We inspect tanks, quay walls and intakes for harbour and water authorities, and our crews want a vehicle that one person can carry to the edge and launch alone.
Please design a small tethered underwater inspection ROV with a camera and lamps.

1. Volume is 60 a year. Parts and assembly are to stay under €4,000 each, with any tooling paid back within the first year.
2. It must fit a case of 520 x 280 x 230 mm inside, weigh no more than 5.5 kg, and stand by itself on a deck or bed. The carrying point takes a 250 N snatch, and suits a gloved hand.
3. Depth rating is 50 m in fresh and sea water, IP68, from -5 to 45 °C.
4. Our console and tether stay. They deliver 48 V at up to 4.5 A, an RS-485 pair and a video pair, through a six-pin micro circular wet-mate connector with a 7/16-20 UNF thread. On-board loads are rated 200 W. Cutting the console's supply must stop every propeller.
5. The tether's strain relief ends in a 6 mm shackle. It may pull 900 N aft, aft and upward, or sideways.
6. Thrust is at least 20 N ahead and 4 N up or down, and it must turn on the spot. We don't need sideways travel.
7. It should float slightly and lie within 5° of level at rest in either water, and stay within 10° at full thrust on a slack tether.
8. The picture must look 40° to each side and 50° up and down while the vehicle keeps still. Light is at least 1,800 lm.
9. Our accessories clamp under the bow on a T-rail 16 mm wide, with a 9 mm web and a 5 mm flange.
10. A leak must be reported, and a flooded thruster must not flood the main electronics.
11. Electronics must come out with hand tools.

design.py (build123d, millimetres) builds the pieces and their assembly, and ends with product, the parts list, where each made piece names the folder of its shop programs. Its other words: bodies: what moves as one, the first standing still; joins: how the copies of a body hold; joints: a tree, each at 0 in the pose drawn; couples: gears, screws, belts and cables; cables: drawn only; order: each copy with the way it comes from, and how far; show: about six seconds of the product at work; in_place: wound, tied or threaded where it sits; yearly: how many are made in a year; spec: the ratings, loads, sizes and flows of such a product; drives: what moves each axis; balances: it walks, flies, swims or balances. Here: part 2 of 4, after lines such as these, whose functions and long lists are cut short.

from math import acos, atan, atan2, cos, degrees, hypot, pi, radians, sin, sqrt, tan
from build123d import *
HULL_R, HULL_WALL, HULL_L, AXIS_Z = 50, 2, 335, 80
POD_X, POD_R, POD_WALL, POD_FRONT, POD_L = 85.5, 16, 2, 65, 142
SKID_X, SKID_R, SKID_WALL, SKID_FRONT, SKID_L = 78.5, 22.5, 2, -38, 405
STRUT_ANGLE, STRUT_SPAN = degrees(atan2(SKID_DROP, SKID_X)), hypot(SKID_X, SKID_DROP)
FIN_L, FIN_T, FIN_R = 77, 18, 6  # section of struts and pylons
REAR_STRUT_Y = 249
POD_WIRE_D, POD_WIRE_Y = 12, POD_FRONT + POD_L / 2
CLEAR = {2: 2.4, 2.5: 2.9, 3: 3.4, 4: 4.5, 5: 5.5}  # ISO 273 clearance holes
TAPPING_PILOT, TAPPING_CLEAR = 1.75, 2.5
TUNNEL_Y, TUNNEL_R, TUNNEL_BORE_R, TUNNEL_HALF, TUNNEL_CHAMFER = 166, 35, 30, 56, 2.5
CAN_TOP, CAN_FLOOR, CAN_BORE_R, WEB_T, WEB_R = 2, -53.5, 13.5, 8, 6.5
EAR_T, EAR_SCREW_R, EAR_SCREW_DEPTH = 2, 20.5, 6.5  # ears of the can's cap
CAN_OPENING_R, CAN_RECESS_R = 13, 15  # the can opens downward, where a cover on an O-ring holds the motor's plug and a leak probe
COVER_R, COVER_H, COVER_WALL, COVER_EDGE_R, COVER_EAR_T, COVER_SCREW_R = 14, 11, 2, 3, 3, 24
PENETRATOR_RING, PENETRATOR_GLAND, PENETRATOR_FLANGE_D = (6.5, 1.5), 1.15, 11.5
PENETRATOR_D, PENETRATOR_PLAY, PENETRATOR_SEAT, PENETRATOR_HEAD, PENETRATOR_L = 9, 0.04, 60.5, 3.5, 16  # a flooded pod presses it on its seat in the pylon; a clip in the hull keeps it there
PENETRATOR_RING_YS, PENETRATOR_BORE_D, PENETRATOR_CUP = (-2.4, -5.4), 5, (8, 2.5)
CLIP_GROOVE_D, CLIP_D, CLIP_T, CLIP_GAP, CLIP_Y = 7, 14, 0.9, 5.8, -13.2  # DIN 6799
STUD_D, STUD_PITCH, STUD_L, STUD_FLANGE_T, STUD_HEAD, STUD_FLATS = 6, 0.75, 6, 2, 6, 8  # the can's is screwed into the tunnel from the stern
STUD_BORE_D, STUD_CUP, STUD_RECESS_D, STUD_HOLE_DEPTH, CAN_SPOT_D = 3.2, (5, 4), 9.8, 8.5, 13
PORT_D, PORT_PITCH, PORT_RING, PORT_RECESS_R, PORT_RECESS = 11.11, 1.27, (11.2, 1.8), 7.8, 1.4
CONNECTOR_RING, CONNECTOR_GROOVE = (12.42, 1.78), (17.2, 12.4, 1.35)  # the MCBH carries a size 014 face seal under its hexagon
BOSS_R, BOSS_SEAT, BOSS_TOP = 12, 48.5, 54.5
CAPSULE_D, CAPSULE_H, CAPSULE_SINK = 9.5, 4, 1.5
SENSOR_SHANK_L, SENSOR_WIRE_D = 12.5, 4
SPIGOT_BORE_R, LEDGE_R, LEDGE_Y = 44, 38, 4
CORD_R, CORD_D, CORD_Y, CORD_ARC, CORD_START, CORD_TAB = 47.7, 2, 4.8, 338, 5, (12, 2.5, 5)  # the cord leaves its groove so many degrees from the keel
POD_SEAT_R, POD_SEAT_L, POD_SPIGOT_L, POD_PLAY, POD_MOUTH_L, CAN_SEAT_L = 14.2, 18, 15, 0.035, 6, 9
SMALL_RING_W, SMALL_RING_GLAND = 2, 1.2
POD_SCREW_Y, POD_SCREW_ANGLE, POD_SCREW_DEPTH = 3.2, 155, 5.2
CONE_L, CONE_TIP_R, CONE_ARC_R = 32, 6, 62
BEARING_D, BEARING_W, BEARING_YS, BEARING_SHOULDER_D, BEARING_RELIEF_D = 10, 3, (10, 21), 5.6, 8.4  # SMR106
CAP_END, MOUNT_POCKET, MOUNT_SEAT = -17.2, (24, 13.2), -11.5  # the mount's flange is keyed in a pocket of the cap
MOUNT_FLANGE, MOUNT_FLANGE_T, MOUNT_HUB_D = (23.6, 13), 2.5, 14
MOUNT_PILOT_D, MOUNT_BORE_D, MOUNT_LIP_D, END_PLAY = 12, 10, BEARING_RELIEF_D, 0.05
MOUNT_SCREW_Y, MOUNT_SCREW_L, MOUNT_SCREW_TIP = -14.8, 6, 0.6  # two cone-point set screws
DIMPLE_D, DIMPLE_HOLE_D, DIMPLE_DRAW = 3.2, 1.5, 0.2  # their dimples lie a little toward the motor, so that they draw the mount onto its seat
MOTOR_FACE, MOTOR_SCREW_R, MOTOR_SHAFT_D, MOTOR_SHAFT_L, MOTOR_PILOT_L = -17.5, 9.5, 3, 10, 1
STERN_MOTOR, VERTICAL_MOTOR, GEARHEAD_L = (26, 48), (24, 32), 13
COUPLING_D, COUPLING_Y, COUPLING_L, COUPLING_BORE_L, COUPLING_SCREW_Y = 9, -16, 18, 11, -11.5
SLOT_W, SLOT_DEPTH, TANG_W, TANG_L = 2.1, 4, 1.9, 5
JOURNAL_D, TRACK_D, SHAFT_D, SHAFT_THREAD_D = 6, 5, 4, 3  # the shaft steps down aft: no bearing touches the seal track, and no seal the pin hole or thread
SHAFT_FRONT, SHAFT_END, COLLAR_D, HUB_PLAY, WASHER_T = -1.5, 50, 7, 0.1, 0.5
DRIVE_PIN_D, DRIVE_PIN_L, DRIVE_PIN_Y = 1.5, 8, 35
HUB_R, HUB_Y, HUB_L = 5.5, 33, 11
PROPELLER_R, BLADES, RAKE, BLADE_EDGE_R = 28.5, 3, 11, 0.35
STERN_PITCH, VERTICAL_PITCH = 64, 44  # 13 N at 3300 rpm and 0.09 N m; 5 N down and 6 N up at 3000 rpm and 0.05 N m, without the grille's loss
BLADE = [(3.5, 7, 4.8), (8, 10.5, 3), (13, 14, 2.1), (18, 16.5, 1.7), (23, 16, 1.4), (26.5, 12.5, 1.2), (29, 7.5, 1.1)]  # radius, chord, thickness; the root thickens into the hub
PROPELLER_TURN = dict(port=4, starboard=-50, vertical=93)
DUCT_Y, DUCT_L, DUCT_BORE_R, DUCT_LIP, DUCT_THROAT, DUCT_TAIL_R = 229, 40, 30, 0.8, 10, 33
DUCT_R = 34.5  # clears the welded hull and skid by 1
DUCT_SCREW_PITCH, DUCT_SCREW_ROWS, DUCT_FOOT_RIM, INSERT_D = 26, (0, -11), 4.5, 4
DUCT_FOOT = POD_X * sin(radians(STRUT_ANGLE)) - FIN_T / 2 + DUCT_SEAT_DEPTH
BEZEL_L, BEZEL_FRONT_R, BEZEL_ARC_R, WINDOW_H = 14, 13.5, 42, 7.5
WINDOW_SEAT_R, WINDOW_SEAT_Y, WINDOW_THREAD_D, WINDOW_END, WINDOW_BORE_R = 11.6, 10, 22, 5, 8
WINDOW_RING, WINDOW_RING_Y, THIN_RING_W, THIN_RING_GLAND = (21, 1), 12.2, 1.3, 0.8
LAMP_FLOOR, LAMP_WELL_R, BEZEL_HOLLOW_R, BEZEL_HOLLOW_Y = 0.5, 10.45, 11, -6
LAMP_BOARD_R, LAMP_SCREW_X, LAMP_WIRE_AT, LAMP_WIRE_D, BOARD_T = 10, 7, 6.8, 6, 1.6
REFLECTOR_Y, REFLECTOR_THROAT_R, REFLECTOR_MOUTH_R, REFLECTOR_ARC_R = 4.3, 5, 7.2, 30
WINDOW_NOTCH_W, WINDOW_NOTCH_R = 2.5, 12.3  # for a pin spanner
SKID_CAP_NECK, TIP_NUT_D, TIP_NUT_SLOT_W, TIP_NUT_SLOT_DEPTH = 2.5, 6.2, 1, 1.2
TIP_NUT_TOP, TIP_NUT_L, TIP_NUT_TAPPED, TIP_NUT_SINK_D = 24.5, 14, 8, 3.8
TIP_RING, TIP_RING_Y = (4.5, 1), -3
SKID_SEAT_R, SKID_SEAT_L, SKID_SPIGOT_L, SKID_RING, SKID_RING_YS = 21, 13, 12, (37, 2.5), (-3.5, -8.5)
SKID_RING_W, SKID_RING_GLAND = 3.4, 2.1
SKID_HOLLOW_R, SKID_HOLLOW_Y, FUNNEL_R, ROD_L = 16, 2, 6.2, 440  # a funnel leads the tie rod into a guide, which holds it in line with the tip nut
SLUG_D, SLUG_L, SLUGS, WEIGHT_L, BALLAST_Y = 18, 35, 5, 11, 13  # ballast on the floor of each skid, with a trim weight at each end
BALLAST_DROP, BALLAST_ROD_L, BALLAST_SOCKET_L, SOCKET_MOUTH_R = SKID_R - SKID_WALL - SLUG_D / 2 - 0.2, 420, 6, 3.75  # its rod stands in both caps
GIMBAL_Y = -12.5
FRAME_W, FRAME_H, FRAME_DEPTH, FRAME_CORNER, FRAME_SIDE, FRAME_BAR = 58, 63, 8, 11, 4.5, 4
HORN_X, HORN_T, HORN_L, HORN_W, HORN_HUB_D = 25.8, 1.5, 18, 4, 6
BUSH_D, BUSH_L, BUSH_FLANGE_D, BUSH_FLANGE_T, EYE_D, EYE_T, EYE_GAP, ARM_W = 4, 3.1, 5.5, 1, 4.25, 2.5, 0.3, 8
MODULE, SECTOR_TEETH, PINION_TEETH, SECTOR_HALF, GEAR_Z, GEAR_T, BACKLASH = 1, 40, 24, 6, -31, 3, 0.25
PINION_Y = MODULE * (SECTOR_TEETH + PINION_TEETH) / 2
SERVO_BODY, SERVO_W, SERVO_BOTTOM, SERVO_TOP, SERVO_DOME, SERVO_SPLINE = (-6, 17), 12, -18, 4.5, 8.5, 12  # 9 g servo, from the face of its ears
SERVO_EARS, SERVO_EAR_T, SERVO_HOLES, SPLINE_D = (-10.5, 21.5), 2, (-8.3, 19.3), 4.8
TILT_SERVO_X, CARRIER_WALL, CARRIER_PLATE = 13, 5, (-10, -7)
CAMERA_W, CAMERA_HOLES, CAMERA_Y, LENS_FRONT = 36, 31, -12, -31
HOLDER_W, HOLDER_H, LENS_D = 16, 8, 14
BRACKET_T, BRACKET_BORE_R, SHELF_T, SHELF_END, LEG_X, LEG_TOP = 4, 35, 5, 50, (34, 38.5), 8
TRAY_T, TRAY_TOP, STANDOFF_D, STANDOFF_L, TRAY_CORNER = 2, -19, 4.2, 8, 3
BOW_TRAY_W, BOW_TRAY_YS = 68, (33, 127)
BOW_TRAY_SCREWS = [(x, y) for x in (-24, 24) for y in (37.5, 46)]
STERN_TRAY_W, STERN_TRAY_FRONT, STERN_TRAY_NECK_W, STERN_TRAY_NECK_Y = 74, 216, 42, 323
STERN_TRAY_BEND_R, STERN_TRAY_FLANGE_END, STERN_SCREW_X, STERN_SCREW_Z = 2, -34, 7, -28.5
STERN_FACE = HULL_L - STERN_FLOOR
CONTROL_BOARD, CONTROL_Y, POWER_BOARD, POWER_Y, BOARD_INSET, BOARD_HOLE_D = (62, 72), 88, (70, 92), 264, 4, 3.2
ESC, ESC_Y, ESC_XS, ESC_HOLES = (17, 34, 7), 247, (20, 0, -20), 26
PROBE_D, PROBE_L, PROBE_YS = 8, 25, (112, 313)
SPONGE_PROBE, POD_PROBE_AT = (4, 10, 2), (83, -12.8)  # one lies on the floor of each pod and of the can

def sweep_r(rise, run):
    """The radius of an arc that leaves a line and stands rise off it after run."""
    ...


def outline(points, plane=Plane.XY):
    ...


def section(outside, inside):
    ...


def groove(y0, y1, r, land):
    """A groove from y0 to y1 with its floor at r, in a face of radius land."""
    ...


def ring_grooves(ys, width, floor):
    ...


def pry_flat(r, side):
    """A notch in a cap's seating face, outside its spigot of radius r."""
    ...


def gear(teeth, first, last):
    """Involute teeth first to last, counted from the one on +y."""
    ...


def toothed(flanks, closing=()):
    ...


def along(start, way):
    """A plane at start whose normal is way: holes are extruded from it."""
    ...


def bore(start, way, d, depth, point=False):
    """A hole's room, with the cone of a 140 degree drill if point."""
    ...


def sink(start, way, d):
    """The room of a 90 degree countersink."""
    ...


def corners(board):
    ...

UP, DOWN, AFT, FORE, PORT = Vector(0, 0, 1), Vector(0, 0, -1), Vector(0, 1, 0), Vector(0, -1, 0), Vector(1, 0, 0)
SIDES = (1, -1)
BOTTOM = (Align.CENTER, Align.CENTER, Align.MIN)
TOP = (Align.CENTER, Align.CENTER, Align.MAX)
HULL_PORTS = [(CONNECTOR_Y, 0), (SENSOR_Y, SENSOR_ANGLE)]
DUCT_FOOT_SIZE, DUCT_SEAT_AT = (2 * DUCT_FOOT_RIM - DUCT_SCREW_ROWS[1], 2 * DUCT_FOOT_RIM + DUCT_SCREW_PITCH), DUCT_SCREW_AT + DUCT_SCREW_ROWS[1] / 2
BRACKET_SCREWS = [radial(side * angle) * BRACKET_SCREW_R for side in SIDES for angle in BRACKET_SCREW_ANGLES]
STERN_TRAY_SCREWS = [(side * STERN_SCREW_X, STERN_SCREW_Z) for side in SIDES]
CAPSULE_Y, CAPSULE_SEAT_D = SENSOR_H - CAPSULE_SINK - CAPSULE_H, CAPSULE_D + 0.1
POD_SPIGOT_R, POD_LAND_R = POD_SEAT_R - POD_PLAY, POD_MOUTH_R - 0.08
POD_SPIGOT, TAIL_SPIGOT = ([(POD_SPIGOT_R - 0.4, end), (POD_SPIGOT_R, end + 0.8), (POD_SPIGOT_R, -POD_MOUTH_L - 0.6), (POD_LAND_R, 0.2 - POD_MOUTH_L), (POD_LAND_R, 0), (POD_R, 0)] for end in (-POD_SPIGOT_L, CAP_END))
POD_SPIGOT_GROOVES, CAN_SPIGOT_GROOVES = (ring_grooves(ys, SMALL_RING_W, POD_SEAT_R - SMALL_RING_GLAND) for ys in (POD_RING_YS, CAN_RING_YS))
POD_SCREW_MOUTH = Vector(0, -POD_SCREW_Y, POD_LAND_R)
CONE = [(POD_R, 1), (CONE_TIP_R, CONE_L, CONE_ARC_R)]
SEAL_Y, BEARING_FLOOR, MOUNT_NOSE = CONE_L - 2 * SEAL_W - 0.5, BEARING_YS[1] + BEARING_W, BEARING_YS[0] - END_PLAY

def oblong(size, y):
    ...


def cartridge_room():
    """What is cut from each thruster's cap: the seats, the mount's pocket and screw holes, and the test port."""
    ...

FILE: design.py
def make_tail_cap():
    with BuildPart() as cap:
        revolve(section(TAIL_SPIGOT + CONE, [(0, CAP_END), (0, CONE_L)]), Axis.Y)
        add(cartridge_room(), mode=Mode.SUBTRACT)
        for each in POD_SPIGOT_GROOVES:
            revolve(groove(*each, POD_SPIGOT_R), Axis.Y, mode=Mode.SUBTRACT)
        add(bore(POD_SCREW_MOUTH, DOWN, 3, POD_SCREW_DEPTH, point=True), mode=Mode.SUBTRACT)
        add(pry_flat(POD_LAND_R, 1), mode=Mode.SUBTRACT)
    return cap.part


CAN_PILOT_R = CAN_BORE_R - 0.1
CAN_SPIGOT = [(CAN_PILOT_R - 0.3, CAP_END), (CAN_PILOT_R, CAP_END + 0.3), (CAN_PILOT_R, 0.2 - CAN_SEAT_L), (POD_SPIGOT_R, 1 - CAN_SEAT_L), (POD_SPIGOT_R, 0), (POD_R, 0)]
CAN_CONE = [(POD_R, EAR_T)] + CONE[1:]


def ears_outline(screw_r):
    with BuildSketch(Plane.XZ) as ears:
        Circle(POD_R)
        SlotCenterToCenter(2 * screw_r, WEB_T, rotation=90)
        fillet(ears.vertices().filter_by(lambda v: abs(abs(v.X) - WEB_T / 2) < 0.01 and hypot(v.X, v.Y, v.Z) < POD_R + 0.01), WEB_R)
    return ears.sketch


def make_can_cap():
    with BuildPart() as cap:
        revolve(section(CAN_SPIGOT + CAN_CONE, [(0, CAP_END), (0, CONE_L)]), Axis.Y)
        extrude(ears_outline(EAR_SCREW_R), amount=EAR_T, dir=AFT)
        add(cartridge_room(), mode=Mode.SUBTRACT)
        for each in CAN_SPIGOT_GROOVES:
            revolve(groove(*each, POD_SPIGOT_R), Axis.Y, mode=Mode.SUBTRACT)
        for side in SIDES:
            add(bore(UP * side * EAR_SCREW_R, AFT, CLEAR[3], EAR_T), mode=Mode.SUBTRACT)
    return cap.part


COVER_PILOT_R, COVER_PILOT_Y, COVER_BORE_R, COVER_FLOOR = CAN_OPENING_R - 0.05, -TUNNEL_HALF - CAN_FLOOR, COVER_R - COVER_WALL, COVER_H - COVER_WALL
COVER_PILOT = [(COVER_PILOT_R - 0.3, COVER_PILOT_Y), (COVER_PILOT_R, COVER_PILOT_Y + 0.5), (COVER_PILOT_R, 0)]
COVER_CUP = [(COVER_R, COVER_EAR_T), (COVER_R, COVER_H - COVER_EDGE_R), (COVER_R - COVER_EDGE_R, COVER_H, COVER_EDGE_R)]


def make_can_cover():
    with BuildPart() as cover:
        revolve(section(COVER_PILOT + COVER_CUP, [(0, COVER_PILOT_Y), (0, COVER_H)]), Axis.Y)
        extrude(ears_outline(COVER_SCREW_R), amount=COVER_EAR_T, dir=AFT)
        add(bore(AFT * COVER_FLOOR, FORE, 2 * COVER_BORE_R, COVER_FLOOR - COVER_PILOT_Y), mode=Mode.SUBTRACT)
        for side in SIDES:
            add(bore(UP * side * COVER_SCREW_R, AFT, CLEAR[3], COVER_EAR_T), mode=Mode.SUBTRACT)
    return cover.part


MOUNT_PILOT_R, MOUNT_FLANGE_Y, DIMPLE_Y = MOUNT_PILOT_D / 2 - 0.02, MOTOR_FACE + MOUNT_FLANGE_T, MOUNT_SCREW_Y - DIMPLE_DRAW
MOUNT_OUTSIDE = [(MOUNT_HUB_D / 2, MOUNT_FLANGE_Y), (MOUNT_HUB_D / 2, MOUNT_SEAT), (MOUNT_PILOT_R, MOUNT_SEAT), (MOUNT_PILOT_R, MOUNT_NOSE - 0.4), (MOUNT_PILOT_R - 0.4, MOUNT_NOSE)]
MOUNT_INSIDE = [(MOUNT_BORE_D / 2 + 0.3, MOTOR_FACE), (MOUNT_BORE_D / 2, MOTOR_FACE + 0.3), (MOUNT_BORE_D / 2, MOUNT_NOSE - 2), (MOUNT_LIP_D / 2, MOUNT_NOSE - 2), (MOUNT_LIP_D / 2, MOUNT_NOSE)]
DIMPLES = [(Vector(0, DIMPLE_Y, side * MOUNT_FLANGE[1] / 2), DOWN * side) for side in SIDES]


def make_motor_mount():
    with BuildPart() as mount:
        revolve(section([(POD_R, MOTOR_FACE), (POD_R, MOUNT_FLANGE_Y)] + MOUNT_OUTSIDE, MOUNT_INSIDE), Axis.Y)
        extrude(oblong(MOUNT_FLANGE, MOTOR_FACE), amount=MOUNT_NOSE - MOTOR_FACE, dir=AFT, mode=Mode.INTERSECT)
        for side in SIDES:
            add(bore((side * MOTOR_SCREW_R, MOTOR_FACE, 0), AFT, CLEAR[2.5], MOUNT_FLANGE_T), mode=Mode.SUBTRACT)
        for place, way in DIMPLES:
            add(bore(place, way, DIMPLE_HOLE_D, MOUNT_FLANGE[1] / 2), mode=Mode.SUBTRACT)
            add(sink(place, way, DIMPLE_D), mode=Mode.SUBTRACT)
    return mount.part


COUPLING_END = COUPLING_Y + COUPLING_L
COUPLING_OUTSIDE = [(COUPLING_D / 2 - 0.3, COUPLING_Y), (COUPLING_D / 2, COUPLING_Y + 0.3), (COUPLING_D / 2, COUPLING_END - 0.3), (COUPLING_D / 2 - 0.3, COUPLING_END)]


def make_coupling():
    with BuildPart() as coupling:
        revolve(section(COUPLING_OUTSIDE, [(0, COUPLING_Y), (0, COUPLING_END)]), Axis.Y)
        add(bore(AFT * COUPLING_Y, AFT, MOTOR_SHAFT_D + 0.02, COUPLING_BORE_L, point=True), mode=Mode.SUBTRACT)
        add(bore(AFT * COUPLING_SCREW_Y, UP, 3, COUPLING_D), mode=Mode.SUBTRACT)
        with Locations((0, COUPLING_END, 0)):
            Box(2 * COUPLING_D, 2 * SLOT_DEPTH, SLOT_W, mode=Mode.SUBTRACT)
    return coupling.part


COLLAR_YS = (BEARING_YS[0] + BEARING_W, BEARING_YS[1])
SHAFT_SHOULDER = HUB_Y + HUB_L + HUB_PLAY  # the nut's washer seats here, so that the hub isn't crushed on its pin
SHAFT_NOSE = [(SHAFT_D / 2 - 0.3, SHAFT_FRONT), (SHAFT_D / 2, SHAFT_FRONT + 0.3), (SHAFT_D / 2, BEARING_YS[0] - 0.5), (JOURNAL_D / 2 - 0.3, BEARING_YS[0] - 0.5)]
SHAFT_JOURNALS = [(JOURNAL_D / 2, BEARING_YS[0] - 0.2), (JOURNAL_D / 2, COLLAR_YS[0]), (COLLAR_D / 2, COLLAR_YS[0]), (COLLAR_D / 2, COLLAR_YS[1]), (JOURNAL_D / 2, COLLAR_YS[1]), (JOURNAL_D / 2, BEARING_FLOOR - 0.1)]
SHAFT_TRACK = [(TRACK_D / 2, BEARING_FLOOR + 0.4), (TRACK_D / 2, CONE_L - 0.3)]
SHAFT_TAIL = [(SHAFT_D / 2, HUB_Y), (SHAFT_D / 2, SHAFT_SHOULDER), (SHAFT_THREAD_D / 2, SHAFT_SHOULDER), (SHAFT_THREAD_D / 2, SHAFT_END - 0.35), (SHAFT_THREAD_D / 2 - 0.35, SHAFT_END)]
SHAFT_RELIEF = (SHAFT_SHOULDER, SHAFT_SHOULDER + 0.9, 1.15)


def make_propeller_shaft():
    with BuildPart() as shaft:
        revolve(section(SHAFT_NOSE + SHAFT_JOURNALS + SHAFT_TRACK + SHAFT_TAIL, [(0, SHAFT_FRONT), (0, SHAFT_END)]), Axis.Y)
        revolve(groove(*SHAFT_RELIEF, SHAFT_THREAD_D / 2), Axis.Y, mode=Mode.SUBTRACT)
        with Locations([(0, SHAFT_FRONT, side * (TANG_W + SHAFT_D) / 2) for side in SIDES]):
            Box(2 * SHAFT_D, 2 * TANG_L, SHAFT_D, mode=Mode.SUBTRACT)
        add(bore((0, DRIVE_PIN_Y, -SHAFT_D), UP, DRIVE_PIN_D + 0.05, 2 * SHAFT_D), mode=Mode.SUBTRACT)
    return shaft.part


SPACER_BORE_D, SPACER_L = BEARING_RELIEF_D, COLLAR_YS[1] - COLLAR_YS[0]
SPACER_R = BEARING_D / 2 - 0.03
SPACER_OUTSIDE = [(SPACER_R - 0.2, 0), (SPACER_R, 0.2), (SPACER_R, SPACER_L - 0.2), (SPACER_R - 0.2, SPACER_L)]


def make_bearing_spacer():
    with BuildPart() as spacer:
        revolve(section(SPACER_OUTSIDE, [(SPACER_BORE_D / 2, 0), (SPACER_BORE_D / 2, SPACER_L)]), Axis.Y)
    return spacer.part


def blade_section(chord, thickness):
    x, rise = chord / 2 - BLADE_EDGE_R, thickness / 2 - BLADE_EDGE_R
    face_r = sweep_r(rise, x)
    return outline([(-x, -BLADE_EDGE_R), (x, -BLADE_EDGE_R, face_r), (x, BLADE_EDGE_R, BLADE_EDGE_R + 0.01), (-x, BLADE_EDGE_R, face_r), (-x, -BLADE_EDGE_R, BLADE_EDGE_R + 0.01)])


def right_handed(pitch):
    with BuildPart() as blade:
        for r, chord, thickness in BLADE:
            with BuildSketch(Plane.XY.offset(r)):
                with Locations((0, HUB_Y + HUB_L / 2 + r * tan(radians(RAKE)))):
                    add(blade_section(chord, thickness), rotation=degrees(atan(pitch / (2 * pi * r))))
        loft()
        Cylinder(PROPELLER_R, 4 * HUB_Y, rotation=(90, 0, 0), mode=Mode.INTERSECT)
    with BuildPart() as propeller:
        revolve(outline([(0, HUB_Y), (HUB_R, HUB_Y), (HUB_R, HUB_Y + HUB_L - 1), (HUB_R - 1, HUB_Y + HUB_L), (0, HUB_Y + HUB_L)]), Axis.Y)
        for k in range(BLADES):
            add(blade.part.rotate(Axis.Y, k * 360 / BLADES))
        add(bore(AFT * HUB_Y, AFT, SHAFT_D + 0.2, HUB_L), mode=Mode.SUBTRACT)
        with Locations((0, HUB_Y, 0)):  # slot for the drive pin
            Box(DRIVE_PIN_D + 0.2, 2 * (DRIVE_PIN_Y - HUB_Y) + DRIVE_PIN_D, DRIVE_PIN_L + 0.4, mode=Mode.SUBTRACT)
    return propeller.part


def make_starboard_propeller():
    return right_handed(STERN_PITCH)


def make_port_propeller():
    return mirror(right_handed(STERN_PITCH), Plane.YZ)


def make_vertical_propeller():
    return right_handed(VERTICAL_PITCH)


def duct_lip(r, side):
    """From the leading face to the throat, on the outside (side 1) or in the bore (side -1)."""
    return [(r - 2 * side, 0), (r - side, DUCT_LIP, side * sweep_r(DUCT_LIP, 1)), (r, DUCT_THROAT, side * sweep_r(1, DUCT_THROAT - DUCT_LIP))]


DUCT_OUTSIDE = duct_lip(DUCT_R, 1) + [(DUCT_TAIL_R, DUCT_L, sweep_r(DUCT_R - DUCT_TAIL_R, DUCT_L - DUCT_THROAT))]
DUCT_INSIDE = duct_lip(DUCT_BORE_R, -1) + [(DUCT_BORE_R, DUCT_L)]
DUCT_INSERTS = [(row, REAR_STRUT_Y - DUCT_Y + side * DUCT_SCREW_PITCH / 2) for row in DUCT_SCREW_ROWS for side in SIDES]


def make_duct():
    with BuildPart() as duct:
        revolve(section(DUCT_OUTSIDE, DUCT_INSIDE), Axis.Y)
    return duct.part


def make_port_duct_foot():
    with BuildPart() as foot:
        with BuildSketch(Plane.XY.offset(-DUCT_FOOT)):
            with Locations((DUCT_SCREW_ROWS[1] / 2, REAR_STRUT_Y - DUCT_Y)):
                RectangleRounded(*DUCT_FOOT_SIZE, DUCT_FOOT_RIM)
            with Locations(DUCT_INSERTS):
                Circle(INSERT_D / 2, mode=Mode.SUBTRACT)
        extrude(amount=DUCT_FOOT / 2)
        revolve(section(DUCT_OUTSIDE, [(0, 0), (0, DUCT_L)]), Axis.Y, mode=Mode.SUBTRACT)
    return foot.part


def make_starboard_duct_foot():
    return mirror(make_port_duct_foot(), Plane.YZ)


# Penetrators; y from the face that seats, toward the head
PENETRATOR_R, PENETRATOR_FLANGE_R = PENETRATOR_D / 2 - PENETRATOR_PLAY, PENETRATOR_FLANGE_D / 2
PENETRATOR_OUTSIDE = [(PENETRATOR_R - 0.5, -PENETRATOR_L), (PENETRATOR_R, 0.8 - PENETRATOR_L), (PENETRATOR_R, 0), (PENETRATOR_FLANGE_R, 0), (PENETRATOR_FLANGE_R, PENETRATOR_HEAD - 0.3), (PENETRATOR_FLANGE_R - 0.3, PENETRATOR_HEAD)]
PENETRATOR_GROOVES = ring_grooves(PENETRATOR_RING_YS, SMALL_RING_W, PENETRATOR_D / 2 - PENETRATOR_GLAND)
CLIP_GROOVE = (CLIP_Y - CLIP_T - 0.05, CLIP_Y, CLIP_GROOVE_D / 2)
STUD_OUTSIDE = [(STUD_D / 2 - 0.5, -STUD_L), (STUD_D / 2, 0.5 - STUD_L), (STUD_D / 2, 0), (PENETRATOR_FLANGE_R, 0), (PENETRATOR_FLANGE_R, STUD_FLANGE_T)]
STUD_RELIEF = (-1.5, 0, 2.5)


def wire_way(d, length, head, cup):
    """The bore, and the cup in the head that the resin is poured into."""
    return [(d / 2, -length), (d / 2, head - cup[1]), (cup[0] / 2, head - cup[1]), (cup[0] / 2, head)]


POD_WIRE_WAY, STUD_WIRE_WAY = wire_way(PENETRATOR_BORE_D, PENETRATOR_L, PENETRATOR_HEAD, PENETRATOR_CUP), wire_way(STUD_BORE_D, STUD_L, STUD_HEAD, STUD_CUP)


def make_pod_penetrator():
    with BuildPart() as body:
        revolve(section(PENETRATOR_OUTSIDE, POD_WIRE_WAY), Axis.Y)
        for each in PENETRATOR_GROOVES + [CLIP_GROOVE]:
            revolve(groove(*each, PENETRATOR_R), Axis.Y, mode=Mode.SUBTRACT)
    return body.part


def stud_hexagon():
    with BuildSketch(Plane.XZ) as sketch:
        RegularPolygon(STUD_FLATS / 2, 6, major_radius=False)
    return sketch.sketch


def make_can_penetrator():
    with BuildPart() as body:
        revolve(section(STUD_OUTSIDE, [(0, -STUD_L), (0, STUD_FLANGE_T)]), Axis.Y)
        extrude(stud_hexagon(), amount=STUD_HEAD, dir=AFT)
        revolve(groove(*STUD_RELIEF, STUD_D / 2), Axis.Y, mode=Mode.SUBTRACT)
        add(make_potting(STUD_WIRE_WAY), mode=Mode.SUBTRACT)
    return body.part


def make_potting(way):
    """Cast round the wires, each of which is stripped and soldered solid within it, so that no water wicks along its strands."""
    with BuildPart() as resin:
        revolve(section(way, [(0, way[0][1]), (0, way[-1][1])]), Axis.Y)
    return resin.part


# Lamp
BEZEL_HEAD = [(POD_R, 1), (BEZEL_FRONT_R, BEZEL_L, BEZEL_ARC_R)]
BEZEL_HOLLOW = [(BEZEL_HOLLOW_R, -POD_SPIGOT_L), (BEZEL_HOLLOW_R, BEZEL_HOLLOW_Y), (0, BEZEL_HOLLOW_Y)]
WINDOW_THREAD_FLOOR = WINDOW_END - 1
BEZEL_WELL = [(0, LAMP_FLOOR), (LAMP_WELL_R, LAMP_FLOOR), (LAMP_WELL_R, WINDOW_THREAD_FLOOR), (WINDOW_THREAD_D / 2, WINDOW_THREAD_FLOOR), (WINDOW_THREAD_D / 2, WINDOW_SEAT_Y - 0.5),
              (WINDOW_SEAT_R, WINDOW_SEAT_Y), (WINDOW_SEAT_R, BEZEL_L - 0.8), (WINDOW_SEAT_R + 0.25, BEZEL_L)]
BEZEL_HOLES = [(side * LAMP_SCREW_X, 0, 2) for side in SIDES] + [(0, -LAMP_WIRE_AT, LAMP_WIRE_D)]


def make_lamp_bezel():
    with BuildPart() as bezel:
        revolve(section(POD_SPIGOT + BEZEL_HEAD, BEZEL_HOLLOW + BEZEL_WELL), Axis.Y)
        for each in POD_SPIGOT_GROOVES:
            revolve(groove(*each, POD_SPIGOT_R), Axis.Y, mode=Mode.SUBTRACT)
        for x, z, d in BEZEL_HOLES:
            add(bore((x, LAMP_FLOOR, z), FORE, d, LAMP_FLOOR - BEZEL_HOLLOW_Y), mode=Mode.SUBTRACT)
        add(bore(POD_SCREW_MOUTH, DOWN, 3, POD_SCREW_DEPTH, point=True), mode=Mode.SUBTRACT)
        add(pry_flat(POD_LAND_R, 1), mode=Mode.SUBTRACT)
    return bezel.part


WINDOW_SPIGOT_R, WINDOW_RIM = WINDOW_SEAT_R - 0.03, 0.5
WINDOW_ARC_R = sweep_r(WINDOW_H - WINDOW_RIM, BEZEL_FRONT_R)
WINDOW_RELIEF = (WINDOW_SEAT_Y - 1, WINDOW_SEAT_Y + 0.5, 10.2)
WINDOW_SPIGOT = [(WINDOW_THREAD_D / 2 - 0.7, WINDOW_END), (WINDOW_THREAD_D / 2, WINDOW_END + 0.7), (WINDOW_THREAD_D / 2, WINDOW_RELIEF[1]), (WINDOW_SPIGOT_R, WINDOW_RELIEF[1]), (WINDOW_SPIGOT_R, BEZEL_L), (BEZEL_FRONT_R, BEZEL_L)]
WINDOW_CROWN = [(BEZEL_FRONT_R, BEZEL_L + WINDOW_RIM), (0, BEZEL_L + WINDOW_H, WINDOW_ARC_R)]
WINDOW_HOLLOW = [(WINDOW_BORE_R, WINDOW_END), (WINDOW_BORE_R, BEZEL_L), (0, BEZEL_L)]
WINDOW_GROOVES = [WINDOW_RELIEF] + ring_grooves([WINDOW_RING_Y], THIN_RING_W, WINDOW_SEAT_R - THIN_RING_GLAND)


def make_lamp_window():
    with BuildPart() as window:
        revolve(section(WINDOW_SPIGOT + WINDOW_CROWN, WINDOW_HOLLOW), Axis.Y)
        for each in WINDOW_GROOVES:
            revolve(groove(*each, WINDOW_SPIGOT_R), Axis.Y, mode=Mode.SUBTRACT)
        with BuildSketch(Plane.XZ.offset(-BEZEL_L)):
            with Locations([(0, side * (WINDOW_NOTCH_R + WINDOW_NOTCH_W)) for side in SIDES]):
                SlotOverall(2 * WINDOW_NOTCH_W, WINDOW_NOTCH_W, rotation=90)
        extrude(amount=-WINDOW_H, mode=Mode.SUBTRACT)
    return window.part


REFLECTOR_R = WINDOW_BORE_R - 0.1
REFLECTOR_INSIDE = [(REFLECTOR_THROAT_R, REFLECTOR_Y), (REFLECTOR_MOUTH_R, BEZEL_L, REFLECTOR_ARC_R)]


def make_lamp_reflector():
    with BuildPart() as reflector:
        revolve(section([(REFLECTOR_R, REFLECTOR_Y), (REFLECTOR_R, BEZEL_L)], REFLECTOR_INSIDE), Axis.Y)
    return reflector.part


# Skid ends
SKID_SPIGOT_R, SKID_CAP_MOUTH_R, TIP_NUT_SEAT = SKID_SEAT_R - 0.05, TIP_NUT_D / 2 + 0.3, TIP_NUT_TOP - TIP_NUT_L
SKID_CAP_TIP = SKID_CAP_NECK + sqrt(SKID_R**2 - SKID_CAP_MOUTH_R**2)
SKID_SPIGOT = [(SKID_SPIGOT_R - 0.5, -SKID_SPIGOT_L), (SKID_SPIGOT_R, 1.2 - SKID_SPIGOT_L), (SKID_SPIGOT_R, 0), (SKID_R, 0)]
SKID_NOSE = [(SKID_R, SKID_CAP_NECK), (SKID_CAP_MOUTH_R, SKID_CAP_TIP, SKID_R)]
SKID_CAP_HOLE_D = CLEAR[3]
SKID_CAP_BORE = [(SKID_HOLLOW_R, -SKID_SPIGOT_L), (SKID_HOLLOW_R, SKID_HOLLOW_Y), (FUNNEL_R, SKID_HOLLOW_Y), (SKID_CAP_HOLE_D / 2, SKID_HOLLOW_Y + FUNNEL_R - SKID_CAP_HOLE_D / 2), (SKID_CAP_HOLE_D / 2, TIP_NUT_SEAT),
                 (TIP_NUT_D / 2, TIP_NUT_SEAT), (TIP_NUT_D / 2, SKID_CAP_TIP - 0.8), (SKID_CAP_MOUTH_R, SKID_CAP_TIP)]

SKID_GROOVES = ring_grooves(SKID_RING_YS, SKID_RING_W, SKID_SEAT_R - SKID_RING_GLAND)


def make_skid_cap():
    with BuildPart() as cap:
        revolve(section(SKID_SPIGOT + SKID_NOSE, SKID_CAP_BORE), Axis.Y)
        for each in SKID_GROOVES:
            revolve(groove(*each, SKID_SPIGOT_R), Axis.Y, mode=Mode.SUBTRACT)
        add(bore((0, SKID_HOLLOW_Y, -BALLAST_DROP), AFT, CLEAR[4], BALLAST_SOCKET_L), mode=Mode.SUBTRACT)
        with Locations(along((0, SKID_HOLLOW_Y, -BALLAST_DROP), AFT)):  # lead-in for the rod
            Cone(SOCKET_MOUTH_R, 0, SOCKET_MOUTH_R, align=BOTTOM, mode=Mode.SUBTRACT)
        add(pry_flat(SKID_SPIGOT_R, -1), mode=Mode.SUBTRACT)  # also shows which way is down
    return cap.part


TIP_HEAD_R = TIP_NUT_D / 2 - 0.03
TIP_NUT_OUTSIDE = [(TIP_HEAD_R - 0.3, -TIP_NUT_L), (TIP_HEAD_R, 0.3 - TIP_NUT_L), (TIP_HEAD_R, -0.3), (TIP_HEAD_R - 0.3, 0)]
TIP_GROOVE = ring_grooves([TIP_RING_Y], THIN_RING_W, TIP_NUT_D / 2 - THIN_RING_GLAND)


def make_tip_nut():
    with BuildPart() as nut:
        revolve(section(TIP_NUT_OUTSIDE, [(0, -TIP_NUT_L), (0, 0)]), Axis.Y)
        revolve(groove(*TIP_GROOVE[0], TIP_HEAD_R), Axis.Y, mode=Mode.SUBTRACT)
        add(bore(FORE * TIP_NUT_L, AFT, 3, TIP_NUT_TAPPED + 1, point=True), mode=Mode.SUBTRACT)
        add(sink(FORE * TIP_NUT_L, AFT, TIP_NUT_SINK_D), mode=Mode.SUBTRACT)
        Box(TIP_NUT_SLOT_W, 2 * TIP_NUT_SLOT_DEPTH, 2 * TIP_NUT_D, mode=Mode.SUBTRACT)
    return nut.part


def slug(length):
    with BuildPart() as bar:
        with BuildSketch():
            Circle(SLUG_D / 2)
            Circle(CLEAR[4] / 2, mode=Mode.SUBTRACT)
        extrude(amount=length)
    return bar.part


def make_ballast_slug():
    return slug(SLUG_L)


def make_trim_weight():
    return slug(WEIGHT_L)


# Gimbal
FRAME_X, FRAME_Z = FRAME_W / 2, FRAME_H / 2
IDLER_X = FRAME_SIDE - FRAME_X + EYE_GAP


def make_gimbal_frame():
    with BuildPart() as frame:
        with BuildSketch(Plane.XZ) as ring:
            Rectangle(FRAME_W, FRAME_H)
            chamfer(ring.vertices(), FRAME_CORNER)
            fillet(ring.vertices(), 6)
        extrude(amount=FRAME_DEPTH / 2, both=True)
        with BuildSketch(Plane.XZ) as opening:
            Rectangle(FRAME_W - 2 * FRAME_SIDE, FRAME_H - 2 * FRAME_BAR)
            chamfer(opening.vertices(), FRAME_CORNER - 2.5)
            fillet(opening.vertices(), 3)
        extrude(amount=FRAME_DEPTH, both=True, mode=Mode.SUBTRACT)
        extrude(toothed(gear(SECTOR_TEETH, -SECTOR_HALF, SECTOR_HALF), [(-14, 0), (14, 0)]), amount=GEAR_T, dir=UP)
        for side in SIDES:
            add(bore(UP * side * FRAME_Z, DOWN * side, 6, FRAME_BAR + 1.5))
            add(bore(UP * side * FRAME_Z, DOWN * side, TAPPING_PILOT, 2 * FRAME_BAR), mode=Mode.SUBTRACT)
        with Locations((HORN_X - 0.2, HORN_W / 2, 0)):  # the servo horn slides in from the front
            Box(HORN_T + 0.2, FRAME_DEPTH, HORN_L + 0.2, align=(Align.MIN, Align.MAX, Align.CENTER), mode=Mode.SUBTRACT)
        with BuildSketch(Plane.YZ.offset(HORN_X)):
            SlotCenterPoint((-FRAME_DEPTH / 2, 0), (0, 0), HORN_HUB_D + 0.3)
        extrude(amount=-FRAME_SIDE, mode=Mode.SUBTRACT)
        add(bore(PORT * FRAME_X, -PORT, CLEAR[2], FRAME_SIDE), mode=Mode.SUBTRACT)
        add(bore(PORT * -FRAME_X, PORT, EYE_D, FRAME_SIDE), mode=Mode.SUBTRACT)
        add(bore(PORT * -FRAME_X, PORT, BUSH_FLANGE_D + 0.5, FRAME_SIDE - EYE_T), mode=Mode.SUBTRACT)
    return frame.part


CAMERA_SCREWS = [(sx * CAMERA_HOLES / 2, sz * CAMERA_HOLES / 2) for sx in SIDES for sz in SIDES]


def make_camera_carrier():
    front, back = CARRIER_PLATE
    with BuildPart() as carrier:
        with BuildSketch(Plane.XZ.offset(-front)):
            RectangleRounded(CAMERA_W, CAMERA_W, 2.5)
            RectangleRounded(CAMERA_W - 14, CAMERA_W - 10, 3, mode=Mode.SUBTRACT)
        extrude(amount=front - back)
        for x, z in CAMERA_SCREWS:
            add(bore((x, CAMERA_Y, z), AFT, 4.8, front - CAMERA_Y))
        with BuildSketch(Plane.YZ.offset(TILT_SERVO_X)):  # fork for the servo
            add(outline([(front, SERVO_EARS[0] - 1), (3.5, SERVO_EARS[0] - 1), (3.5, SERVO_EARS[1] + 1), (back, SERVO_EARS[1] + 1), (front, SERVO_EARS[1] - 2)]))
            with Locations((0, sum(SERVO_BODY) / 2)):
                Rectangle(SERVO_W + 0.4, SERVO_BODY[1] - SERVO_BODY[0] + 0.4, mode=Mode.SUBTRACT)
        extrude(amount=CARRIER_WALL)
        with BuildSketch(Plane.YZ.offset(IDLER_X)):  # arm for the idler
            add(outline([(front, -3.5), (0, -3.5), (0, 3.5, 3.5), (front, 3.5)]))
        extrude(amount=-IDLER_X - CAMERA_W / 2 + 1)
        add(bore(PORT * IDLER_X, PORT, TAPPING_PILOT, 10), mode=Mode.SUBTRACT)
        for z in SERVO_HOLES:
            add(bore((TILT_SERVO_X, 0, z), PORT, TAPPING_PILOT, CARRIER_WALL), mode=Mode.SUBTRACT)
        for x, z in CAMERA_SCREWS:
            add(bore((x, CAMERA_Y, z), AFT, TAPPING_PILOT, back - CAMERA_Y + 1), mode=Mode.SUBTRACT)
    return carrier.part


SHELF_TOP = TRAY_TOP + SHELF_T


def make_gimbal_bracket():
    face = LEDGE_Y - GIMBAL_Y
    shelf_front, shelf_end = PINION_Y - SERVO_W / 2, SHELF_END - GIMBAL_Y
    with BuildPart() as bracket:
        with BuildSketch(Plane.XZ.offset(-face)):
            Circle(SPIGOT_BORE_R - 0.2)
            Circle(BRACKET_BORE_R, mode=Mode.SUBTRACT)
        extrude(amount=-BRACKET_T)
        for side in SIDES:
            with BuildSketch(Plane.XY.offset(side * (FRAME_Z + EYE_GAP))):
                add(outline([(-ARM_W / 2, 0), (ARM_W / 2, 0, ARM_W / 2), (ARM_W, face + BRACKET_T), (-ARM_W, face + BRACKET_T)]))
                Circle(EYE_D / 2, mode=Mode.SUBTRACT)
            extrude(amount=side * EYE_T)
            with Locations((0, face + BRACKET_T / 2, side * (FRAME_Z + EYE_GAP + EYE_T))):
                Box(2 * ARM_W, BRACKET_T, EYE_T * 2)
            leg = [(face + BRACKET_T, TRAY_TOP), (shelf_end, TRAY_TOP), (shelf_end, SHELF_TOP), (face + BRACKET_T, LEG_TOP)]
            extrude(outline(leg, Plane.YZ.offset(side * LEG_X[0])), amount=LEG_X[1] - LEG_X[0], dir=PORT * side)
        with BuildSketch(Plane.XY.offset(TRAY_TOP)):
            with Locations((0, shelf_front)):
                Rectangle(2 * LEG_X[0], shelf_end - shelf_front, align=(Align.CENTER, Align.MIN))
            with Locations((sum(SERVO_BODY) / 2, PINION_Y)):
                Rectangle(SERVO_BODY[1] - SERVO_BODY[0] + 0.4, SERVO_W + 0.4, mode=Mode.SUBTRACT)
            with Locations([(x, PINION_Y) for x in SERVO_HOLES] + [(x, y - GIMBAL_Y) for x, y in BOW_TRAY_SCREWS]):
                Circle(TAPPING_PILOT / 2, mode=Mode.SUBTRACT)
        extrude(amount=SHELF_T)
        add(bore((0, PINION_Y, GEAR_Z), DOWN, MODULE * (PINION_TEETH + 2) + 1, 20), mode=Mode.SUBTRACT)  # the pinion's way in
        for place in BRACKET_SCREWS:
            add(bore(place + AFT * face, AFT, CLEAR[2.5], BRACKET_T), mode=Mode.SUBTRACT)
    return bracket.part


SPLINE_END, PINION_BORE_D, PINION_BORE_L = SHELF_TOP - SERVO_SPLINE, SPLINE_D - 0.06, 3


def make_pan_pinion():
    with BuildPart() as pinion:
        extrude(toothed(gear(PINION_TEETH, 0, PINION_TEETH - 1)), amount=GEAR_T, dir=UP)
        add(bore(UP * GEAR_Z, UP, 9, SPLINE_END + PINION_BORE_L - GEAR_Z))
        add(bore(UP * (SPLINE_END + PINION_BORE_L), DOWN, PINION_BORE_D, PINION_BORE_L, point=True), mode=Mode.SUBTRACT)  # the teeth of the servo's spline bite into it
        add(bore(UP * GEAR_Z, UP, CLEAR[2], 10), mode=Mode.SUBTRACT)
    return pinion.part


BUSH_OUTSIDE = [(BUSH_D / 2 - 0.2, 0), (BUSH_D / 2, 0.2), (BUSH_D / 2, BUSH_L), (BUSH_FLANGE_D / 2, BUSH_L), (BUSH_FLANGE_D / 2, BUSH_L + BUSH_FLANGE_T)]
BUSH_BORE_D = 2.3


def make_pivot_bush():
    with BuildPart() as bush:
        revolve(section(BUSH_OUTSIDE, [(BUSH_BORE_D / 2, 0), (BUSH_BORE_D / 2, BUSH_L + BUSH_FLANGE_T)]), Axis.Y)
    return bush.part


# Trays, drawn at their place along the hull with the underside at z = 0
CONTROL_POSTS = [(x, CONTROL_Y + y) for x, y in corners(CONTROL_BOARD)]
POWER_POSTS = [(x, POWER_Y + y) for x, y in corners(POWER_BOARD)]
ESC_SCREWS = [(x, ESC_Y + side * ESC_HOLES / 2) for x in ESC_XS for side in SIDES]
BOW_TRAY_HOLES = [(*p, TAPPING_CLEAR) for p in BOW_TRAY_SCREWS] + [(*p, STANDOFF_D) for p in CONTROL_POSTS] + [(0, PROBE_YS[0], CLEAR[2.5])]
STERN_TRAY_HOLES = [(*p, STANDOFF_D) for p in POWER_POSTS] + [(*p, CLEAR[2.5]) for p in ESC_SCREWS + [(0, PROBE_YS[1])]]
STERN_TRAY_BEND_Y = STERN_FACE - TRAY_T - STERN_TRAY_BEND_R


def bow_tray_outline():
    with BuildSketch() as sketch:
        with Locations((0, sum(BOW_TRAY_YS) / 2)):
            RectangleRounded(BOW_TRAY_W, BOW_TRAY_YS[1] - BOW_TRAY_YS[0], TRAY_CORNER)
    return sketch.sketch


def stern_tray_outline(end):
    half = [(STERN_TRAY_W / 2, STERN_TRAY_FRONT), (STERN_TRAY_W / 2, STERN_TRAY_NECK_Y - 10), (STERN_TRAY_NECK_W / 2, STERN_TRAY_NECK_Y + 3), (STERN_TRAY_NECK_W / 2, end)]
    with BuildSketch() as sketch:
        add(outline(half + [(-x, y) for x, y in half[::-1]]))
        fillet(sketch.vertices().filter_by(lambda v: v.Y < end - 0.1), TRAY_CORNER)
    return sketch.sketch


def make_bow_tray():
    with BuildPart() as tray:
        extrude(bow_tray_outline(), amount=TRAY_T)
        for x, y, d in BOW_TRAY_HOLES:
            with Locations((x, y, TRAY_T)):
                Hole(d / 2)
    return tray.part


def make_stern_tray():
    inner, outer, under = STERN_TRAY_BEND_R, STERN_TRAY_BEND_R + TRAY_T, TRAY_TOP - TRAY_T
    flange = [(STERN_TRAY_BEND_Y, TRAY_T), (STERN_FACE, -inner, -outer), (STERN_FACE, STERN_TRAY_FLANGE_END - under), (STERN_FACE - TRAY_T, STERN_TRAY_FLANGE_END - under),
              (STERN_FACE - TRAY_T, -inner), (STERN_TRAY_BEND_Y, 0, inner)]
    with BuildPart() as tray:
        extrude(stern_tray_outline(STERN_TRAY_BEND_Y), amount=TRAY_T)
        extrude(outline(flange, Plane.YZ), amount=STERN_TRAY_NECK_W / 2, both=True)
        for x, y, d in STERN_TRAY_HOLES:
            with Locations((x, y, TRAY_T)):
                Hole(d / 2)
        for x, z in STERN_TRAY_SCREWS:
            add(bore((x, STERN_FACE, z - under), FORE, CLEAR[3], TRAY_T), mode=Mode.SUBTRACT)
    return tray.part


def bare_board(size):
    with BuildPart() as board:
        with BuildSketch():
            RectangleRounded(*size, TRAY_CORNER)
            with Locations(corners(size)):
                Circle(BOARD_HOLE_D / 2, mode=Mode.SUBTRACT)
        extrude(amount=BOARD_T)
    return board.part


def make_control_board():
    return bare_board(CONTROL_BOARD)


def make_power_board():
    return bare_board(POWER_BOARD)


def make_lamp_board():
    with BuildPart() as board:
        with BuildSketch():
            Circle(LAMP_BOARD_R)
            with Locations([(side * LAMP_SCREW_X, 0) for side in SIDES]):
                Circle(1.1, mode=Mode.SUBTRACT)
        extrude(amount=BOARD_T)
    return board.part


# Standard parts, along z
def make_cap_screw(d, length):
    head, key = {2: (3.8, 1.5), 2.5: (4.5, 2), 3: (5.5, 2.5)}[d]
    with BuildPart() as screw:
        Cylinder(head / 2, d, align=BOTTOM)
        Cylinder(d / 2, length, align=TOP)
        with BuildSketch(Plane.XY.offset(d)):
            RegularPolygon(key / 2, 6, major_radius=False)
        extrude(amount=-0.55 * d, mode=Mode.SUBTRACT)
    return screw.part


def make_button_screw(d, length):
    head, height, key = {3: (5.7, 1.65, 2), 4: (7.6, 2.2, 2.5)}[d]
    with BuildPart() as screw:
        revolve(outline([(0, -length), (d / 2, -length), (d / 2, 0), (head / 2, 0), (head / 2, 0.15 * height), (0.6 * key, height, 0.6 * head), (0, height)], Plane.XZ), Axis.Z)
        with BuildSketch(Plane.XY.offset(height)):
            RegularPolygon(key / 2, 6, major_radius=False)
        extrude(amount=-0.6 * height, mode=Mode.SUBTRACT)
    return screw.part


def make_set_screw(d, length, tip=0):
    with BuildPart() as screw:
        Cylinder(d / 2, length, align=TOP)
        if tip:
            chamfer(screw.edges().sort_by(Axis.Z)[0], (d - tip) / 2)
        with BuildSketch():
            RegularPolygon(d / 4, 6, major_radius=False)
        extrude(amount=-min(0.39 * length, 0.6 * d), mode=Mode.SUBTRACT)
    return screw.part


def make_tapping_screw(length):
    with BuildPart() as screw:
        revolve(outline([(0, -length), (0.2, -length), (1.1, 1.76 - length), (1.1, 0), (2.1, 0), (2.1, 1.06), (1.4, 1.83), (0, 1.83)], Plane.XZ), Axis.Z)
        with Locations((0, 0, 1.83)):
            Box(2.2, 0.5, 2, mode=Mode.SUBTRACT)
            Box(0.5, 2.2, 2, mode=Mode.SUBTRACT)
    return screw.part


def make_nut(d, flats, height, collar=0):
    with BuildPart() as nut:
        with BuildSketch():
            RegularPolygon(flats / 2, 6, major_radius=False)
        extrude(amount=height)
        if collar:
            with Locations((0, 0, height)):
                Cone(0.47 * flats, 0.4 * flats, collar, align=BOTTOM)
        Cylinder(d / 2, 4 * height, mode=Mode.SUBTRACT)
    return nut.part


def make_sleeve(outer, inner, z0, z1):
    """Pins, rods, standoffs, inserts, seals and bearing rings, without balls, lips or knurls"""
    with BuildPart() as sleeve:
        revolve(outline([(inner / 2, z0), (outer / 2, z0), (outer / 2, z1), (inner / 2, z1)], Plane.XZ), Axis.Z)
    return sleeve.part


def make_e_clip():
    """It opens toward +x; without the reliefs between its three lugs"""
    with BuildPart() as clip:
        with BuildSketch():
            Circle(CLIP_D / 2)
            Circle(CLIP_GROOVE_D / 2, mode=Mode.SUBTRACT)
            Rectangle(CLIP_D, CLIP_GAP, align=(Align.MIN, Align.CENTER), mode=Mode.SUBTRACT)
        extrude(amount=CLIP_T)
    return clip.part


def make_o_ring(inner, cord, gland_r=None):
    """Stretched to the middle of its gland, if that radius is given."""
    with BuildPart() as ring:
        Torus(gland_r or (inner + cord) / 2, cord / 2)
    return ring.part


def make_locking_cord(r, d, arc, skin):
    """It lies at radius r about z, and leaves at +x on its tangent; its pull tab lies against the skin."""
    tab_r = skin + 0.3 + CORD_TAB[1] / 2
    tail = sqrt(tab_r**2 - r**2)
    with BuildPart() as cord:
        with BuildSketch(Plane.XZ) as core:
            with Locations((r, 0)):
                Circle(d / 2)
        revolve(axis=Axis.Z, revolution_arc=arc)
        extrude(core.sketch, amount=tail, dir=FORE)
        with Locations(Rot(0, 0, -90 - degrees(atan2(tail, r))) * Pos(-2, tab_r)):
            Box(*CORD_TAB, align=(Align.MIN, Align.CENTER, Align.CENTER))
    return cord.part


# Bought units
def make_motor_stator(d, length):
    """The case of the motor and of its planetary gearhead."""
    with BuildPart() as stator:
        add(bore(AFT * MOTOR_FACE, FORE, d, length))
        chamfer(stator.edges().filter_by(GeomType.CIRCLE), 0.5)
        add(bore(AFT * MOTOR_FACE, AFT, MOUNT_BORE_D - 0.02, MOTOR_PILOT_L))
        add(bore(AFT * (MOTOR_FACE + MOTOR_PILOT_L), FORE, MOTOR_SHAFT_D + 0.06, MOTOR_PILOT_L + length - 2), mode=Mode.SUBTRACT)
        add(bore(AFT * (MOTOR_FACE - GEARHEAD_L), FORE, d / 2 + 0.8, length - GEARHEAD_L - 3), mode=Mode.SUBTRACT)
        revolve(groove(MOTOR_FACE - GEARHEAD_L - 0.4, MOTOR_FACE - GEARHEAD_L, d / 2 - 0.3, d / 2), Axis.Y, mode=Mode.SUBTRACT)
        for side in SIDES:
            add(bore((side * MOTOR_SCREW_R, MOTOR_FACE, 0), FORE, 2.5, 4.5), mode=Mode.SUBTRACT)
    return stator.part


def make_motor_rotor(d, length):
    """Magnet and output shaft as one, without the planets between them"""
    with BuildPart() as rotor:
        add(bore(AFT * (MOTOR_FACE + MOTOR_SHAFT_L), FORE, MOTOR_SHAFT_D, MOTOR_SHAFT_L + length - 2.5))
        add(bore(AFT * (MOTOR_FACE - GEARHEAD_L - 0.2), FORE, d / 2, length - GEARHEAD_L - 3.4))
        with Locations((0, MOTOR_FACE + MOTOR_SHAFT_L, MOTOR_SHAFT_D - 0.3)):  # flat for the set screw
            Box(MOTOR_SHAFT_D, 14, MOTOR_SHAFT_D, mode=Mode.SUBTRACT)
    return rotor.part


def make_servo_case():
    with BuildPart() as case:
        for (x0, x1), z0, z1 in ((SERVO_BODY, SERVO_BOTTOM, SERVO_TOP), (SERVO_EARS, -SERVO_EAR_T, 0)):
            with BuildSketch(Plane.XY.offset(z0)):
                with Locations(((x0 + x1) / 2, 0)):
                    RectangleRounded(x1 - x0, SERVO_W, 0.8)
            extrude(amount=z1 - z0)
        add(bore(UP * SERVO_TOP, UP, SERVO_W - 0.5, SERVO_DOME - SERVO_TOP))
        add(bore(UP * SERVO_TOP, UP, SPLINE_D + 0.1, SERVO_DOME), mode=Mode.SUBTRACT)
        for x in SERVO_HOLES:
            add(bore((x, 0, 0), DOWN, 2.3, SERVO_EAR_T), mode=Mode.SUBTRACT)
    return case.part


def make_servo_output():
    with BuildPart() as output:
        add(bore(UP * SERVO_TOP, UP, SPLINE_D, SERVO_SPLINE - SERVO_TOP))
        add(bore(UP * SERVO_SPLINE, DOWN, 2, 5.5), mode=Mode.SUBTRACT)
    return output.part


def make_servo_horn():
    arm = HORN_X - TILT_SERVO_X
    with BuildPart() as horn:
        add(bore(UP * arm, DOWN, HORN_HUB_D, arm - SERVO_DOME - 0.5))
        with BuildSketch(Plane.XY.offset(arm)):
            SlotOverall(HORN_L, HORN_W)
        extrude(amount=HORN_T)
        add(bore(UP * SERVO_SPLINE, DOWN, SPLINE_D, 4), mode=Mode.SUBTRACT)
        add(bore(UP * SERVO_SPLINE, UP, CLEAR[2], 4), mode=Mode.SUBTRACT)
    return horn.part


def make_camera_board():
    with BuildPart() as board:
        with BuildSketch(Plane.XZ.offset(-CAMERA_Y)):
            Rectangle(CAMERA_W, CAMERA_W)
            with Locations(CAMERA_SCREWS):
                Circle(1.2, mode=Mode.SUBTRACT)
        extrude(amount=BOARD_T)
    return board.part


def make_lens():
    """The M12 x 0.5 lens in its holder."""
    foot = CAMERA_Y - BOARD_T
    with BuildPart() as lens:
        with BuildSketch(Plane.XZ.offset(-foot)):
            RectangleRounded(HOLDER_W, HOLDER_W, 1)
        extrude(amount=HOLDER_H)
        with BuildSketch(Plane.XZ.offset(-foot)):
            SlotOverall(HOLDER_W + 9, 5.5)
        extrude(amount=HOLDER_H - 2.5)
        revolve(outline([(0, foot), (LENS_D / 2, foot), (LENS_D / 2, LENS_FRONT + 5), (6, LENS_FRONT + 5), (6, LENS_FRONT + 3.5), (LENS_D / 2, LENS_FRONT + 3.5),
                         (LENS_D / 2, LENS_FRONT + 0.5), (LENS_D / 2 - 0.5, LENS_FRONT), (4.5, LENS_FRONT), (4.5, LENS_FRONT + 1.5), (0, LENS_FRONT + 1.5)]), Axis.Y)
    return lens.part


def make_connector_body():
    """Micro circular bulkhead connector; z = 0 is the face that seats."""
    with BuildPart() as body:
        with BuildSketch():
            RegularPolygon(19 / 2, 6, major_radius=False, rotation=0)
        extrude(amount=7)
        Cylinder(PORT_D / 2, 12.5, align=TOP)
        add(make_sleeve(*CONNECTOR_GROOVE[:2], 0, CONNECTOR_GROOVE[2]), mode=Mode.SUBTRACT)
    return body.part


CONNECTOR_PINS = PolarLocations(5, 6, 30).locations


def make_connector_boot():
    with BuildPart() as boot:
        revolve(outline([(0, 7), (7.75, 7), (7.75, 17), (7, 17.5), (7, 20), (0, 20)], Plane.XZ), Axis.Z)
        for place in CONNECTOR_PINS:
            add(bore(place.position + UP * 20, UP, 2.3, 9))  # each pin is sleeved but for its tip
            add(bore(place.position + UP * 29, DOWN, 1.8, 15), mode=Mode.SUBTRACT)
    return boot.part


def make_connector_pin():
    with BuildPart() as pin:
        revolve(outline([(0, 14), (0.9, 14), (0.9, 31.6), (0, 32.5, 0.9)], Plane.XZ), Axis.Z)
    return pin.part


def make_vent_plug():
    with BuildPart() as plug:
        revolve(outline([(0, -9), (PORT_D / 2, -9), (PORT_D / 2, 0), (9, 0), (9, 2.3), (8.3, 3), (0, 3)], Plane.XZ), Axis.Z)
        with BuildSketch(Plane.XY.offset(3)):
            RegularPolygon(2.5, 6, major_radius=False)
        extrude(amount=-4.5, mode=Mode.SUBTRACT)
    return plug.part


def make_depth_sensor():
    """The capsule, with the moulded boot of its lead."""
    with BuildPart() as sensor:
        add(bore(AFT * CAPSULE_Y, AFT, CAPSULE_D, CAPSULE_H))
        add(bore(AFT * CAPSULE_Y, FORE, SENSOR_WIRE_D - 0.2, CAPSULE_Y + SENSOR_SHANK_L + 1))
    return sensor.part


def make_module(size, holes, d, depth):
    """A potted module; z = 0 is its heat plate."""
    with BuildPart() as module:
        with BuildSketch():
            RectangleRounded(*size[:2], 1.5)
        extrude(amount=-size[2])
        for x, y in holes:
            add(bore((x, y, 0), DOWN, d, depth), mode=Mode.SUBTRACT)
    return module.part


def make_plug_pair(size):
    """A plug in its socket, along y; one side is chamfered as the key."""
    with BuildPart() as plug:
        Box(*size, align=(Align.CENTER, Align.MIN, Align.CENTER))
        chamfer(plug.edges().filter_by(Axis.Y).group_by(Axis.X)[0], 1.5)
    return plug.part


def make_sponge_probe():
    with BuildPart() as probe:
        Box(*SPONGE_PROBE, align=(Align.CENTER, Align.MIN, Align.CENTER))
    return probe.part


def make_leak_probe():
    with BuildPart() as probe:
        Cylinder(PROBE_D / 2, PROBE_L - 4, align=TOP)
        with Locations([(side * 2, 0, 4 - PROBE_L) for side in SIDES]):
            Cylinder(0.6, 4, align=TOP)
        add(bore((0, 0, 0), DOWN, 2.5, 5), mode=Mode.SUBTRACT)
    return probe.part


# Places
def facing(place, way):
    """A standard part's place: its origin there, its z that way."""
    return along(place, way).location


HULL = Pos(0, 0, AXIS_Z)
ABOUT = Rot(0, 0, 180)
STERN = HULL * Pos(0, HULL_L, 0) * ABOUT
CLOSURES = (HULL, STERN)
TUNNEL = HULL * Pos(0, TUNNEL_Y, 0) * Rot(90, 0, 0)
PORTS = [HULL * Pos(0, y, 0) * Rot(0, angle, 0) * Rot(90, 0, 0) for y, angle in HULL_PORTS]
CONNECTOR, SENSOR = PORTS[0] * facing(AFT * BOSS_TOP, AFT), PORTS[1] * Pos(0, BOSS_TOP, 0)
TO_POD = [HULL * Rot(0, side * 90, 0) for side in SIDES]
TO_SKID = [HULL * Rot(0, side * (90 + STRUT_ANGLE), 0) for side in SIDES]
PODS = [HULL * Pos(side * POD_X, POD_WIRE_Y, 0) * Rot(0, 0, turn) * Pos(0, -POD_L / 2, 0) for side, turn in zip(SIDES, (0, 180))]
REAR_STRUTS = [way * Pos(0, REAR_STRUT_Y, 0) * Rot(0, 0, turn) for way, turn in zip(TO_SKID, (0, 180))]
ANODES = [strut * facing((FIN_T / 2, 0, DUCT_SEAT_AT), PORT) for strut in REAR_STRUTS]
THRUST_LINES = [HULL * Pos(side * POD_X, POD_FRONT + POD_L, 0) for side in SIDES] + [TUNNEL * Pos(0, CAN_TOP, 0)]
THRUSTERS = [place * Rot(0, side * POD_SCREW_ANGLE, 0) for place, side in zip(THRUST_LINES, (1, -1, 0))]
ROTORS = [place * Rot(0, turn, 0) for place, turn in zip(THRUST_LINES, PROPELLER_TURN.values())]
DUCTS = [HULL * Pos(side * POD_X, DUCT_Y, 0) * Rot(0, side * STRUT_ANGLE, 0) for side in SIDES]
DUCT_SCREWS = [duct * Pos(side * x, y, -DUCT_FOOT) * Rot(180, 0, 0) for side, duct in zip(SIDES, DUCTS) for x, y in DUCT_INSERTS]
LAMPS = [HULL * Pos(side * POD_X, POD_FRONT, 0) * Rot(0, side * POD_SCREW_ANGLE, 0) * ABOUT for side in SIDES]
SKIDS = [Pos(side * SKID_X, 0, SKID_R) for side in SIDES]
SKID_ENDS = [skid * end for skid in SKIDS for end in (Pos(0, SKID_FRONT, 0) * ABOUT, Pos(0, SKID_FRONT + SKID_L, 0))]
BALLAST = [skid * Pos(0, 0, -BALLAST_DROP) for skid in SKIDS]
SLUG_YS, WEIGHT_YS = [BALLAST_Y + k * SLUG_L for k in range(SLUGS)], (BALLAST_Y - WEIGHT_L, BALLAST_Y + SLUGS * SLUG_L)
ROD_NUTS = [facing(AFT * WEIGHT_YS[0], FORE), facing(AFT * (WEIGHT_YS[1] + WEIGHT_L), AFT)]
GIMBAL = HULL * Pos(0, GIMBAL_Y, 0)
TILT_SERVO = GIMBAL * Plane(origin=PORT * TILT_SERVO_X, x_dir=UP, z_dir=PORT).location
